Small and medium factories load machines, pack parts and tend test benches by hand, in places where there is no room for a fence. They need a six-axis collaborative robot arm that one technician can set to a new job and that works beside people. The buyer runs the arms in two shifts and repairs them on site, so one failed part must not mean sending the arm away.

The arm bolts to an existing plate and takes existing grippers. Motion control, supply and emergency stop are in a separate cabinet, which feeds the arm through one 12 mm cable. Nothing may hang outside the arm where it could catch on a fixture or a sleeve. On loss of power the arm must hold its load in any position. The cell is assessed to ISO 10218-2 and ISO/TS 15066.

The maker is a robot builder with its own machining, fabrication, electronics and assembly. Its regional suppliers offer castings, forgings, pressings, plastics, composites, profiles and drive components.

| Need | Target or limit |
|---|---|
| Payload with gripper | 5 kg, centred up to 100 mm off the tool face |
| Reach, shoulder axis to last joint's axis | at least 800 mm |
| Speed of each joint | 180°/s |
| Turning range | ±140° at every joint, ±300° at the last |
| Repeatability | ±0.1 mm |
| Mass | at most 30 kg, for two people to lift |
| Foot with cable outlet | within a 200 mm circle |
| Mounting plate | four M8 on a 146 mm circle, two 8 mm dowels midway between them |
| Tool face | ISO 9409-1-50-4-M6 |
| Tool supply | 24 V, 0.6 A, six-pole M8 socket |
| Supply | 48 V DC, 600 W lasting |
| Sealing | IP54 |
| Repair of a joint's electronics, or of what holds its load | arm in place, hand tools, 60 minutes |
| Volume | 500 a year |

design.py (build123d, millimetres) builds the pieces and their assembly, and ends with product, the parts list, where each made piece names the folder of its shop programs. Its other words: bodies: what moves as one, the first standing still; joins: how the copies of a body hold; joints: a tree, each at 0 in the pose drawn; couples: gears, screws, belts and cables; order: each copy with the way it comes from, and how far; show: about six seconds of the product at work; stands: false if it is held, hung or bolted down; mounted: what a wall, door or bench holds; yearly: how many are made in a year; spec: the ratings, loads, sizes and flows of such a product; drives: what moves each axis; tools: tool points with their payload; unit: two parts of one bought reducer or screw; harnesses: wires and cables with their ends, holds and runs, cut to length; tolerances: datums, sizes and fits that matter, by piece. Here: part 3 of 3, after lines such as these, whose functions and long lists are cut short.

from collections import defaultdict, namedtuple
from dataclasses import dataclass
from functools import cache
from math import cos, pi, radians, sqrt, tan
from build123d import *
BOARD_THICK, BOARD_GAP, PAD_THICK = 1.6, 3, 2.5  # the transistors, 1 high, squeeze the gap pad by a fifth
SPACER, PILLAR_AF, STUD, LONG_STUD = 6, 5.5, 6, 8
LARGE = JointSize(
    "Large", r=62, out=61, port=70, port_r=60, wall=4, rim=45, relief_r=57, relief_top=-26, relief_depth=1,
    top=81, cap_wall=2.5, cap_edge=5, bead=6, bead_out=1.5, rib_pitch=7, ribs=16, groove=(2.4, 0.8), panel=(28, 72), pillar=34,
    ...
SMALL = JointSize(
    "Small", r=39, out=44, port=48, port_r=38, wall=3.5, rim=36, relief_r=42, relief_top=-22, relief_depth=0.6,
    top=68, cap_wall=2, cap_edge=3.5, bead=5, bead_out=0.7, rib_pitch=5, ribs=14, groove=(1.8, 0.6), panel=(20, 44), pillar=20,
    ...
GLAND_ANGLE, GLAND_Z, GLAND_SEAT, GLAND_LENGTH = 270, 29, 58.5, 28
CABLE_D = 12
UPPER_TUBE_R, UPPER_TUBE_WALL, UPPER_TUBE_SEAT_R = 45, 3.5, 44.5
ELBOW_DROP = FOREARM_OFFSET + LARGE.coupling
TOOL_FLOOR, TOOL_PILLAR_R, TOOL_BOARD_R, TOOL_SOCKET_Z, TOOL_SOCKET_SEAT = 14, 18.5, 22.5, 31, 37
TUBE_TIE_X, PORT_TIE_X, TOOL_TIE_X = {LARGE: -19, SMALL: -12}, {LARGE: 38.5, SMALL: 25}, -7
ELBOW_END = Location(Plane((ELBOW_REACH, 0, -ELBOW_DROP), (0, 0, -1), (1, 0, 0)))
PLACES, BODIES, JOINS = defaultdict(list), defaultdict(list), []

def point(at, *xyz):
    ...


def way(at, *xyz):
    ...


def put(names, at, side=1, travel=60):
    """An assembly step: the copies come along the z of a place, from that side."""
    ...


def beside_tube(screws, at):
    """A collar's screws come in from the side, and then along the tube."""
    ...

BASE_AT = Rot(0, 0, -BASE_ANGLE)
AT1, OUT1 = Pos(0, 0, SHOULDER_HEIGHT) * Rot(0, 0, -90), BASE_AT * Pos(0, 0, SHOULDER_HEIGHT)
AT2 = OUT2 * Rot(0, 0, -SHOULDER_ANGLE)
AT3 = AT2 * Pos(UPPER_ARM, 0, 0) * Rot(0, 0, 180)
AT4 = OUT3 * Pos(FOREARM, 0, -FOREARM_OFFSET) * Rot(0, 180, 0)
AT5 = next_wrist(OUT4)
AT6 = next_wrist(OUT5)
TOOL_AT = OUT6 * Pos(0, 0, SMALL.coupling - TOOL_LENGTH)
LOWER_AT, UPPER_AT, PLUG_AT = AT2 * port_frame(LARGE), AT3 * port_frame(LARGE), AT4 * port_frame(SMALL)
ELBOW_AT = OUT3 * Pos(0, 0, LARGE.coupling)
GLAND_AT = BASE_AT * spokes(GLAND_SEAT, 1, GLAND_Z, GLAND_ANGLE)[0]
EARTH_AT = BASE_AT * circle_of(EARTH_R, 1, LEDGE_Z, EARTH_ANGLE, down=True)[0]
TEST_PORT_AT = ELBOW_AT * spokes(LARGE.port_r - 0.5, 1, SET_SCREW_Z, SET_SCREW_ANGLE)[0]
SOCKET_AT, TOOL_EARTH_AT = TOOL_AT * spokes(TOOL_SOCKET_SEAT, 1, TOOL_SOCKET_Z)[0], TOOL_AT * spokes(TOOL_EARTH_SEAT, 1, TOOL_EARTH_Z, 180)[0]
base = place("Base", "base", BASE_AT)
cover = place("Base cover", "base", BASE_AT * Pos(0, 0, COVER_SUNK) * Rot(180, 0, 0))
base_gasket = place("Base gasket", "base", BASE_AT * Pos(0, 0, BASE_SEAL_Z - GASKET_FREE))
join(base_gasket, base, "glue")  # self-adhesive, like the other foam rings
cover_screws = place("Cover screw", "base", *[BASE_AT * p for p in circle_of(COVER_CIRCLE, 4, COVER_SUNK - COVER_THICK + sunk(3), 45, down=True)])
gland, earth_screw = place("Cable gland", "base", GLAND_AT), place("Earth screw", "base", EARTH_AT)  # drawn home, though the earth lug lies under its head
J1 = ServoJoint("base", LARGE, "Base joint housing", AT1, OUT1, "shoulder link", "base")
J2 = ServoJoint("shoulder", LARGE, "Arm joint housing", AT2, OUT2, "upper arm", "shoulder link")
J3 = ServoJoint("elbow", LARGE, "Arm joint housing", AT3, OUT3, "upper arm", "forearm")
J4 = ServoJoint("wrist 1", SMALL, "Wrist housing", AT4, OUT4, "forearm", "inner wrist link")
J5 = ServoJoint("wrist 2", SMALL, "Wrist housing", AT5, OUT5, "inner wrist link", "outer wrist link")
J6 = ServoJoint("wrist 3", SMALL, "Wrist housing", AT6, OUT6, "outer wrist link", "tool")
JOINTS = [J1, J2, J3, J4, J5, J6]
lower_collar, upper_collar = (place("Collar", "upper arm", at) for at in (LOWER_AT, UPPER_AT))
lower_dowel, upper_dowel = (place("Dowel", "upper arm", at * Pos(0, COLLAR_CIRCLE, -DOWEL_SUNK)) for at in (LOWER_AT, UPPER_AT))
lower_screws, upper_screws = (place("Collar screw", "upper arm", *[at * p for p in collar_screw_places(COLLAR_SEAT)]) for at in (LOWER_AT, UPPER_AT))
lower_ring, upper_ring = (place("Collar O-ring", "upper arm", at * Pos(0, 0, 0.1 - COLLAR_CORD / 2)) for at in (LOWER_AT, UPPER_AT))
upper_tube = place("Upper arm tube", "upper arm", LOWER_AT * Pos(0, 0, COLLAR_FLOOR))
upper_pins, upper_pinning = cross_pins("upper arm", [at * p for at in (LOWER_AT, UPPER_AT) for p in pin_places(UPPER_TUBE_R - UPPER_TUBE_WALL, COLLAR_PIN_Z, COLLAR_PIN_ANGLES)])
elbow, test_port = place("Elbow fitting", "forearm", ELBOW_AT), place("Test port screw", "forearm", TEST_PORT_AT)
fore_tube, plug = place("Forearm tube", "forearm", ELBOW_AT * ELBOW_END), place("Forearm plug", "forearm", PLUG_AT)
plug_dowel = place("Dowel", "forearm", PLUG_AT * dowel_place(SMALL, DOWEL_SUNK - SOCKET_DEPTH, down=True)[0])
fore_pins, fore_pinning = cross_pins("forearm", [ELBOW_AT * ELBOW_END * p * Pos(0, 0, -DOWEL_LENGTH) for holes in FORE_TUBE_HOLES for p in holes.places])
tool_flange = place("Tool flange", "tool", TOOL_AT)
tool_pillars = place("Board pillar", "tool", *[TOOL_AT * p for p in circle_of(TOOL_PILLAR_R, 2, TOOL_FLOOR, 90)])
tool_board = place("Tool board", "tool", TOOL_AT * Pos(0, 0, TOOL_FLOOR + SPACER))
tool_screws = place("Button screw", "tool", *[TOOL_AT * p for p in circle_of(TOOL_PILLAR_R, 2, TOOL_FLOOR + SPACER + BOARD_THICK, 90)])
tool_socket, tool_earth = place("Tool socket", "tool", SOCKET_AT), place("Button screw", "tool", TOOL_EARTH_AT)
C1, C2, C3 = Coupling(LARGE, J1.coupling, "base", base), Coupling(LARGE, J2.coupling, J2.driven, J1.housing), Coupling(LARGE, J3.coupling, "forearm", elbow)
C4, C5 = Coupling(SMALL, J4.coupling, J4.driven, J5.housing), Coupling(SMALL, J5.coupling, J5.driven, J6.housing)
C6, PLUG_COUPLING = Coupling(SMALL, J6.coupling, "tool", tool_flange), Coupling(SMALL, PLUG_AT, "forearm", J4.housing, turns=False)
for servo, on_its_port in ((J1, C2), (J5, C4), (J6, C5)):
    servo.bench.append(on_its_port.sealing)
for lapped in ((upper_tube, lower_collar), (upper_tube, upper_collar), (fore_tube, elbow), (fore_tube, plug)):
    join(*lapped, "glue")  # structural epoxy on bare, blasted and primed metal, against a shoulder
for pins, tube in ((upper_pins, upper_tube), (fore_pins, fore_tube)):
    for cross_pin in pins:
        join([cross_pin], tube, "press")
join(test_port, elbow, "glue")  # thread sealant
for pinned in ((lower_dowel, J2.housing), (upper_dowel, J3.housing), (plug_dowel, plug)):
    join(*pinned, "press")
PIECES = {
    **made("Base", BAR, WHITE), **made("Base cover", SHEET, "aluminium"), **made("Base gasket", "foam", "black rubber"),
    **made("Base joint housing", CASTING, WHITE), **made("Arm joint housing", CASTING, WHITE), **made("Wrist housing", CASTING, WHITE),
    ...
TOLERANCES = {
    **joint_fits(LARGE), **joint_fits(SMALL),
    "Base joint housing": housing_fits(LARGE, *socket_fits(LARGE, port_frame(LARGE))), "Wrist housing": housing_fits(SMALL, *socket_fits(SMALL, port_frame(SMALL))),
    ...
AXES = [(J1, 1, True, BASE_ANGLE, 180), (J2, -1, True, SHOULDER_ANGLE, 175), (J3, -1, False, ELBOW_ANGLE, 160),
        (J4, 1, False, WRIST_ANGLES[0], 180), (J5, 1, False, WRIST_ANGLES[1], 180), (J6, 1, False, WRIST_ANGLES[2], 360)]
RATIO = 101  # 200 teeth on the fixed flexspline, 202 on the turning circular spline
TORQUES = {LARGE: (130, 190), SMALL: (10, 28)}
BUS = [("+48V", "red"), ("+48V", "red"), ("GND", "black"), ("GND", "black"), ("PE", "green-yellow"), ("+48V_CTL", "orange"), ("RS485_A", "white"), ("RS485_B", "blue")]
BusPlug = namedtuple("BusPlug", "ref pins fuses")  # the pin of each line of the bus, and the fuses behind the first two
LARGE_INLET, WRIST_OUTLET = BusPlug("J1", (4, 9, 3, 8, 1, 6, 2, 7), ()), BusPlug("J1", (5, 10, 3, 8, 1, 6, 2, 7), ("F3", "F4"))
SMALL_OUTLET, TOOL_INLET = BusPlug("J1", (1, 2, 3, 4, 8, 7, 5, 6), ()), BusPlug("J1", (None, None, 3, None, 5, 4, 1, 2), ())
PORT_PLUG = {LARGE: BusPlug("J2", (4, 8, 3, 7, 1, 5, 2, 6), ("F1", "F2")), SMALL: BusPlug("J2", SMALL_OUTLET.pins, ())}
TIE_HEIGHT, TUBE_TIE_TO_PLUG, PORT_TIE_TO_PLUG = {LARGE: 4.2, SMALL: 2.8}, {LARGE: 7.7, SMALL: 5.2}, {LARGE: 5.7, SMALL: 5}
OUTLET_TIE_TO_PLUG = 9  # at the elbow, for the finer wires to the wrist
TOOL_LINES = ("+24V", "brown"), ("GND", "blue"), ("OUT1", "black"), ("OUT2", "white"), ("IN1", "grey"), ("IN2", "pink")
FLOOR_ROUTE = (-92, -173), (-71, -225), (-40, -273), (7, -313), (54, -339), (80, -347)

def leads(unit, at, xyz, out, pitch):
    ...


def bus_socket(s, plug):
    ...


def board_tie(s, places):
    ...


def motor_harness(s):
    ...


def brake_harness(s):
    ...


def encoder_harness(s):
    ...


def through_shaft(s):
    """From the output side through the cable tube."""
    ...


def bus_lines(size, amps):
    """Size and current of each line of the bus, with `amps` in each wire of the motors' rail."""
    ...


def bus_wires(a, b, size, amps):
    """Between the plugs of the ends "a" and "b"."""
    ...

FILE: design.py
def out_of_port(s):
    return [point(s.at, (s.j.sleeve_r + s.j.r - s.j.wall) / 2, 0, z) for z in (s.j.roof_top, s.j.sleeve)] + [point(s.at, s.j.port - 10, 0, 1.5)]


def link_harness(name, by_port, by_shaft, plug, between, length, size, amps, coupled):
    """A joint's tail: threaded through its shaft and tied on the bench. As the links are coupled, its plug goes in at the other housing's side port, and up to that board."""
    later, tail = {"after": "@" + coupled.name}, OUTLET_TIE_TO_PLUG if plug is WRIST_OUTLET else TUBE_TIE_TO_PLUG[by_shaft.j]
    return {"name": name, "after": by_shaft.bush[0], "holds": {"tie": board_tie(by_port, PORT_TIE_X) | later, "twist tie": board_tie(by_shaft, TUBE_TIE_X)},
            "ends": {"a": bus_socket(by_port, PORT_PLUG[by_port.j]) | later, "b": bus_socket(by_shaft, plug) | {"fitted_in_place": by_shaft.j is SMALL}},
            "runs": [["a", PORT_TIE_TO_PLUG[by_port.j], "tie", length, *out_of_port(by_port), *between, *through_shaft(by_shaft), "twist tie", tail, "b"]],
            "wires": bus_wires(PORT_PLUG[by_port.j], plug, size, amps)}


def tube_tape(at):
    return {"by": "tape", "on": upper_tube[0], "at": point(at, UPPER_TUBE_R - UPPER_TUBE_WALL - 2.6, 0, 70), "along": way(LOWER_AT, 0, 0, 1)}


*floor_points, floor_end = [[x, y, CABLE_D / 2] for x, y in FLOOR_ROUTE]
ARM_AMPS, WRIST_AMPS = 12.5 / 2, 1.2 / 2  # in each wire: the cabinet's lasting current, and what one wrist joint takes at its rated torque and speed
CORES = BusPlug(None, (1, 2, 3, 4, None, 6, 7, 8), ())  # the fifth, earth, goes to the base's screw first
HARNESSES = [
    *[harness(s) for s in JOINTS for harness in (motor_harness, brake_harness, encoder_harness)],
    {"name": "supply", "after": gland[0],
     "ends": {"cabinet": {"by": "open", "at": floor_end, "out": [-0.96, 0.28, 0]},
              "a": {"by": "strip", "at": point(GLAND_AT, 0, 0, -22), "along": way(GLAND_AT, 0, 0, -1)}, "b": bus_socket(J1, LARGE_INLET) | {"fitted_in_place": True},
              "earth": {"on": base[0], "by": "ring M4", "at": point(EARTH_AT, 0, 0, 0), "out": way(EARTH_AT, -1, 0, 0), "row": way(EARTH_AT, 0, 0, 1)}},
     "holds": {"gland": {"by": gland[0], "at": point(GLAND_AT, 0, 0, 10), "along": way(GLAND_AT, 0, 0, -1)}, "twist tie": board_tie(J1, TUBE_TIE_X)},
     "runs": [["cabinet", 394, *floor_points[::-1], "gland", 32, "a", 220, point(GLAND_AT, 6, 0, 12 - GLAND_SEAT), *through_shaft(J1), "twist tie", TUBE_TIE_TO_PLUG[LARGE], "b"],
              ["a", 65, "earth"]],
     "cables": [{"kind": "8x0.85 screened robot cable", "d": CABLE_D, "from": "cabinet", "to": "a",
                 "cores": [[net, str(k), str(k), f"{colour} {gauge}", load] for k, ((net, colour), (gauge, load)) in enumerate(zip(BUS, bus_lines("AWG18", ARM_AMPS)), 1)]}],
     "wires": [*bus_wires(CORES, LARGE_INLET, "AWG18", ARM_AMPS), *[["PE", end, "earth.1", "AWG18 PTFE flex green-yellow"] for end in ("a.5", "b.1")]]},
    link_harness("shoulder bus", J1, J2, LARGE_INLET, [], 260, "AWG18", ARM_AMPS, J2),
    {"name": "upper arm bus", "after": "@upper arm", "ends": {"a": bus_socket(J2, PORT_PLUG[LARGE]), "b": bus_socket(J3, PORT_PLUG[LARGE]) | {"after": "@pinned elbow"}},
     "holds": {"lower": board_tie(J2, PORT_TIE_X), "upper": board_tie(J3, PORT_TIE_X) | {"after": "@pinned elbow"}, "lower tape": tube_tape(LOWER_AT), "upper tape": tube_tape(UPPER_AT)},
     "runs": [["a", PORT_TIE_TO_PLUG[LARGE], "lower", 145, out_of_port(J2)[0], "lower tape", 150, "upper tape", 145, out_of_port(J3)[0], "upper", PORT_TIE_TO_PLUG[LARGE], "b"]],
     "wires": bus_wires(PORT_PLUG[LARGE], PORT_PLUG[LARGE], "AWG18", ARM_AMPS)},
    link_harness("forearm bus", J4, J3, WRIST_OUTLET, [point(ELBOW_AT * ELBOW_END, 0, 0, 0), point(ELBOW_AT, 20, 0, 15 - ELBOW_DROP)], 630, "AWG24", 3 * WRIST_AMPS, J4),
    link_harness("inner wrist bus", J5, J4, SMALL_OUTLET, [], 195, "AWG24", 2 * WRIST_AMPS, J5),
    link_harness("outer wrist bus", J6, J5, SMALL_OUTLET, [], 195, "AWG24", WRIST_AMPS, J6),
    {"name": "tool bus", "after": tool_screws[0],
     "ends": {"a": {"board": tool_board[0], "ref": TOOL_INLET.ref}, "b": bus_socket(J6, SMALL_OUTLET) | {"fitted_in_place": True, "after": "@tool"}},
     "holds": {"tie": {"tie": tool_board[0], "at": point(TOOL_AT, TOOL_TIE_X, 0, TOOL_FLOOR + SPACER + BOARD_THICK + TIE_HEIGHT[SMALL]), "along": way(TOOL_AT, 1, 0, 0)},
               "twist tie": board_tie(J6, TUBE_TIE_X) | {"after": "@tool"}},
     "runs": [["a", 3.3, "tie", 150, *through_shaft(J6), "twist tie", TUBE_TIE_TO_PLUG[SMALL], "b"]], "wires": bus_wires(TOOL_INLET, SMALL_OUTLET, "AWG26", 0)},
    {"name": "tool socket", "after": tool_board[0], "ends": {"socket": leads(tool_socket, SOCKET_AT * Rot(0, 0, 90), (0, 0, -6), (0, 0, -1), 0.9), "board": {"board": tool_board[0], "ref": "J2", "fitted_in_place": True}},
     "runs": [["socket", 21, "board"]], "wires": [[net, f"socket.{k}", f"board.{k}", f"AWG28 PTFE {colour}", 0.6 if k < 3 else 0.1] for k, (net, colour) in enumerate(TOOL_LINES, 1)]}]

product = {
    "name": "Six-axis collaborative robot arm",
    "yearly": 500,
    "pieces": PIECES,
    "bodies": dict(BODIES),
    "joins": JOINS,
    "joints": [
        *[{"name": s.name, "type": "hinge", "on": s.driven if rides else s.fixed, "moves": s.fixed if rides else s.driven, "at": point(s.at, 0, 0, s.j.race),
           "axis": way(s.at, 0, 0, sense), "range": [-travel - drawn, travel - drawn]} for s, sense, rides, drawn, travel in AXES],
        *[{"name": s.spinning, "type": "hinge", "on": s.fixed, "moves": s.spinning, "at": point(s.at, 0, 0, s.j.rear_bearing), "axis": way(s.at, 0, 0, sense)}
          for s, sense, *_ in AXES]],
    "couples": [{"follows": s.spinning, "drive": s.name, "ratio": -RATIO if rides else RATIO, "between": s.generator + (s.flexspline if rides else s.spline), "unit": True}
                for s, _, rides, *_ in AXES],
    "drives": [{"joint": s.name, "by": s.stator + s.rotor, "rated": TORQUES[s.j][0], "peak": TORQUES[s.j][1], "speed": 180, "brake": True} for s in JOINTS],
    "tools": [{"on": tool_flange[0], "at": point(TOOL_AT, 0, 0, 0), "payload_kg": 5}],
    "harnesses": HARNESSES,
    "tolerances": TOLERANCES,
    "order": [
        *[step for s in JOINTS for step in s.steps],
        {"group": "upper arm", "steps": [{"put": upper_tube}, put(lower_collar, LOWER_AT, -1), put(upper_collar, UPPER_AT, -1), *upper_pinning,
                                         put(lower_ring, LOWER_AT, -1), put(upper_ring, UPPER_AT, -1)]},
        {"group": "forearm", "steps": [{"put": elbow}, put(test_port, TEST_PORT_AT, 1, 15), put(fore_tube, ELBOW_AT * ELBOW_END), put(plug, PLUG_AT, -1), *fore_pinning,
                                       put(plug_dowel, PLUG_AT, -1), C3.sealing]},
        {"group": "tool", "steps": [{"put": tool_flange}, put(tool_pillars, TOOL_AT), put(tool_socket, SOCKET_AT), put(tool_board, TOOL_AT), put(tool_screws, TOOL_AT),
                                    put(tool_earth, TOOL_EARTH_AT), C6.sealing]},
        {"put": base}, C1.sealing, put(["@base"], AT1), *C1.steps, put(["@shoulder"], AT2), *C2.steps, put(gland, GLAND_AT), put(earth_screw, EARTH_AT),
        put(lower_dowel, LOWER_AT), put(["@upper arm"], LOWER_AT), *beside_tube(lower_screws, LOWER_AT),
        {"group": "pinned elbow", "steps": [{"put": ["@elbow"]}, put(upper_dowel, UPPER_AT)]}, put(["@pinned elbow"], UPPER_AT, -1), *beside_tube(upper_screws, UPPER_AT),
        put(["@forearm"], AT3, -1), *C3.steps, put(["@wrist 1"], PLUG_AT, -1), *PLUG_COUPLING.steps,
        put(["@wrist 2"], AT4, -1), *C4.steps, put(["@wrist 3"], AT5, -1), *C5.steps, put(["@tool"], AT6, -1), *C6.steps,
        put(base_gasket, BASE_AT, -1), put(cover, BASE_AT, -1), put(cover_screws, BASE_AT, -1),
        *[step for part in (C1, C2, C3, PLUG_COUPLING, C4, C5, C6, *JOINTS) for step in part.closing]],
    "show": [
        {"move": {"base": -50, "shoulder": 33.5, "elbow": -14.5, "wrist 1": 11.5, "wrist 2": -30.5, "wrist 3": 48}, "seconds": 1.3},
        {"move": {"base": -50, "shoulder": -5, "elbow": -35, "wrist 1": 70.5, "wrist 2": -30.5, "wrist 3": 48}, "seconds": 0.8},
        {"move": {"base": 135, "shoulder": -5, "elbow": -35, "wrist 1": 70.5, "wrist 2": 60, "wrist 3": 228}, "seconds": 1.6},
        {"move": {"base": 135, "shoulder": 45, "elbow": -35, "wrist 1": 20.5, "wrist 2": -30.5, "wrist 3": 228}, "seconds": 1},
        {"move": {"base": 0, "shoulder": 0, "elbow": 0, "wrist 1": 0, "wrist 2": 0, "wrist 3": 0}, "seconds": 1.9}],
    "stands": False,
    "mounted": base,
    "spec": {"grams": 21000, "volts": 48, "watts": 600, "ip": 54, "mates": [[tool_flange[0], "PCD 50"], [base[0], "PCD 146"]]},
}
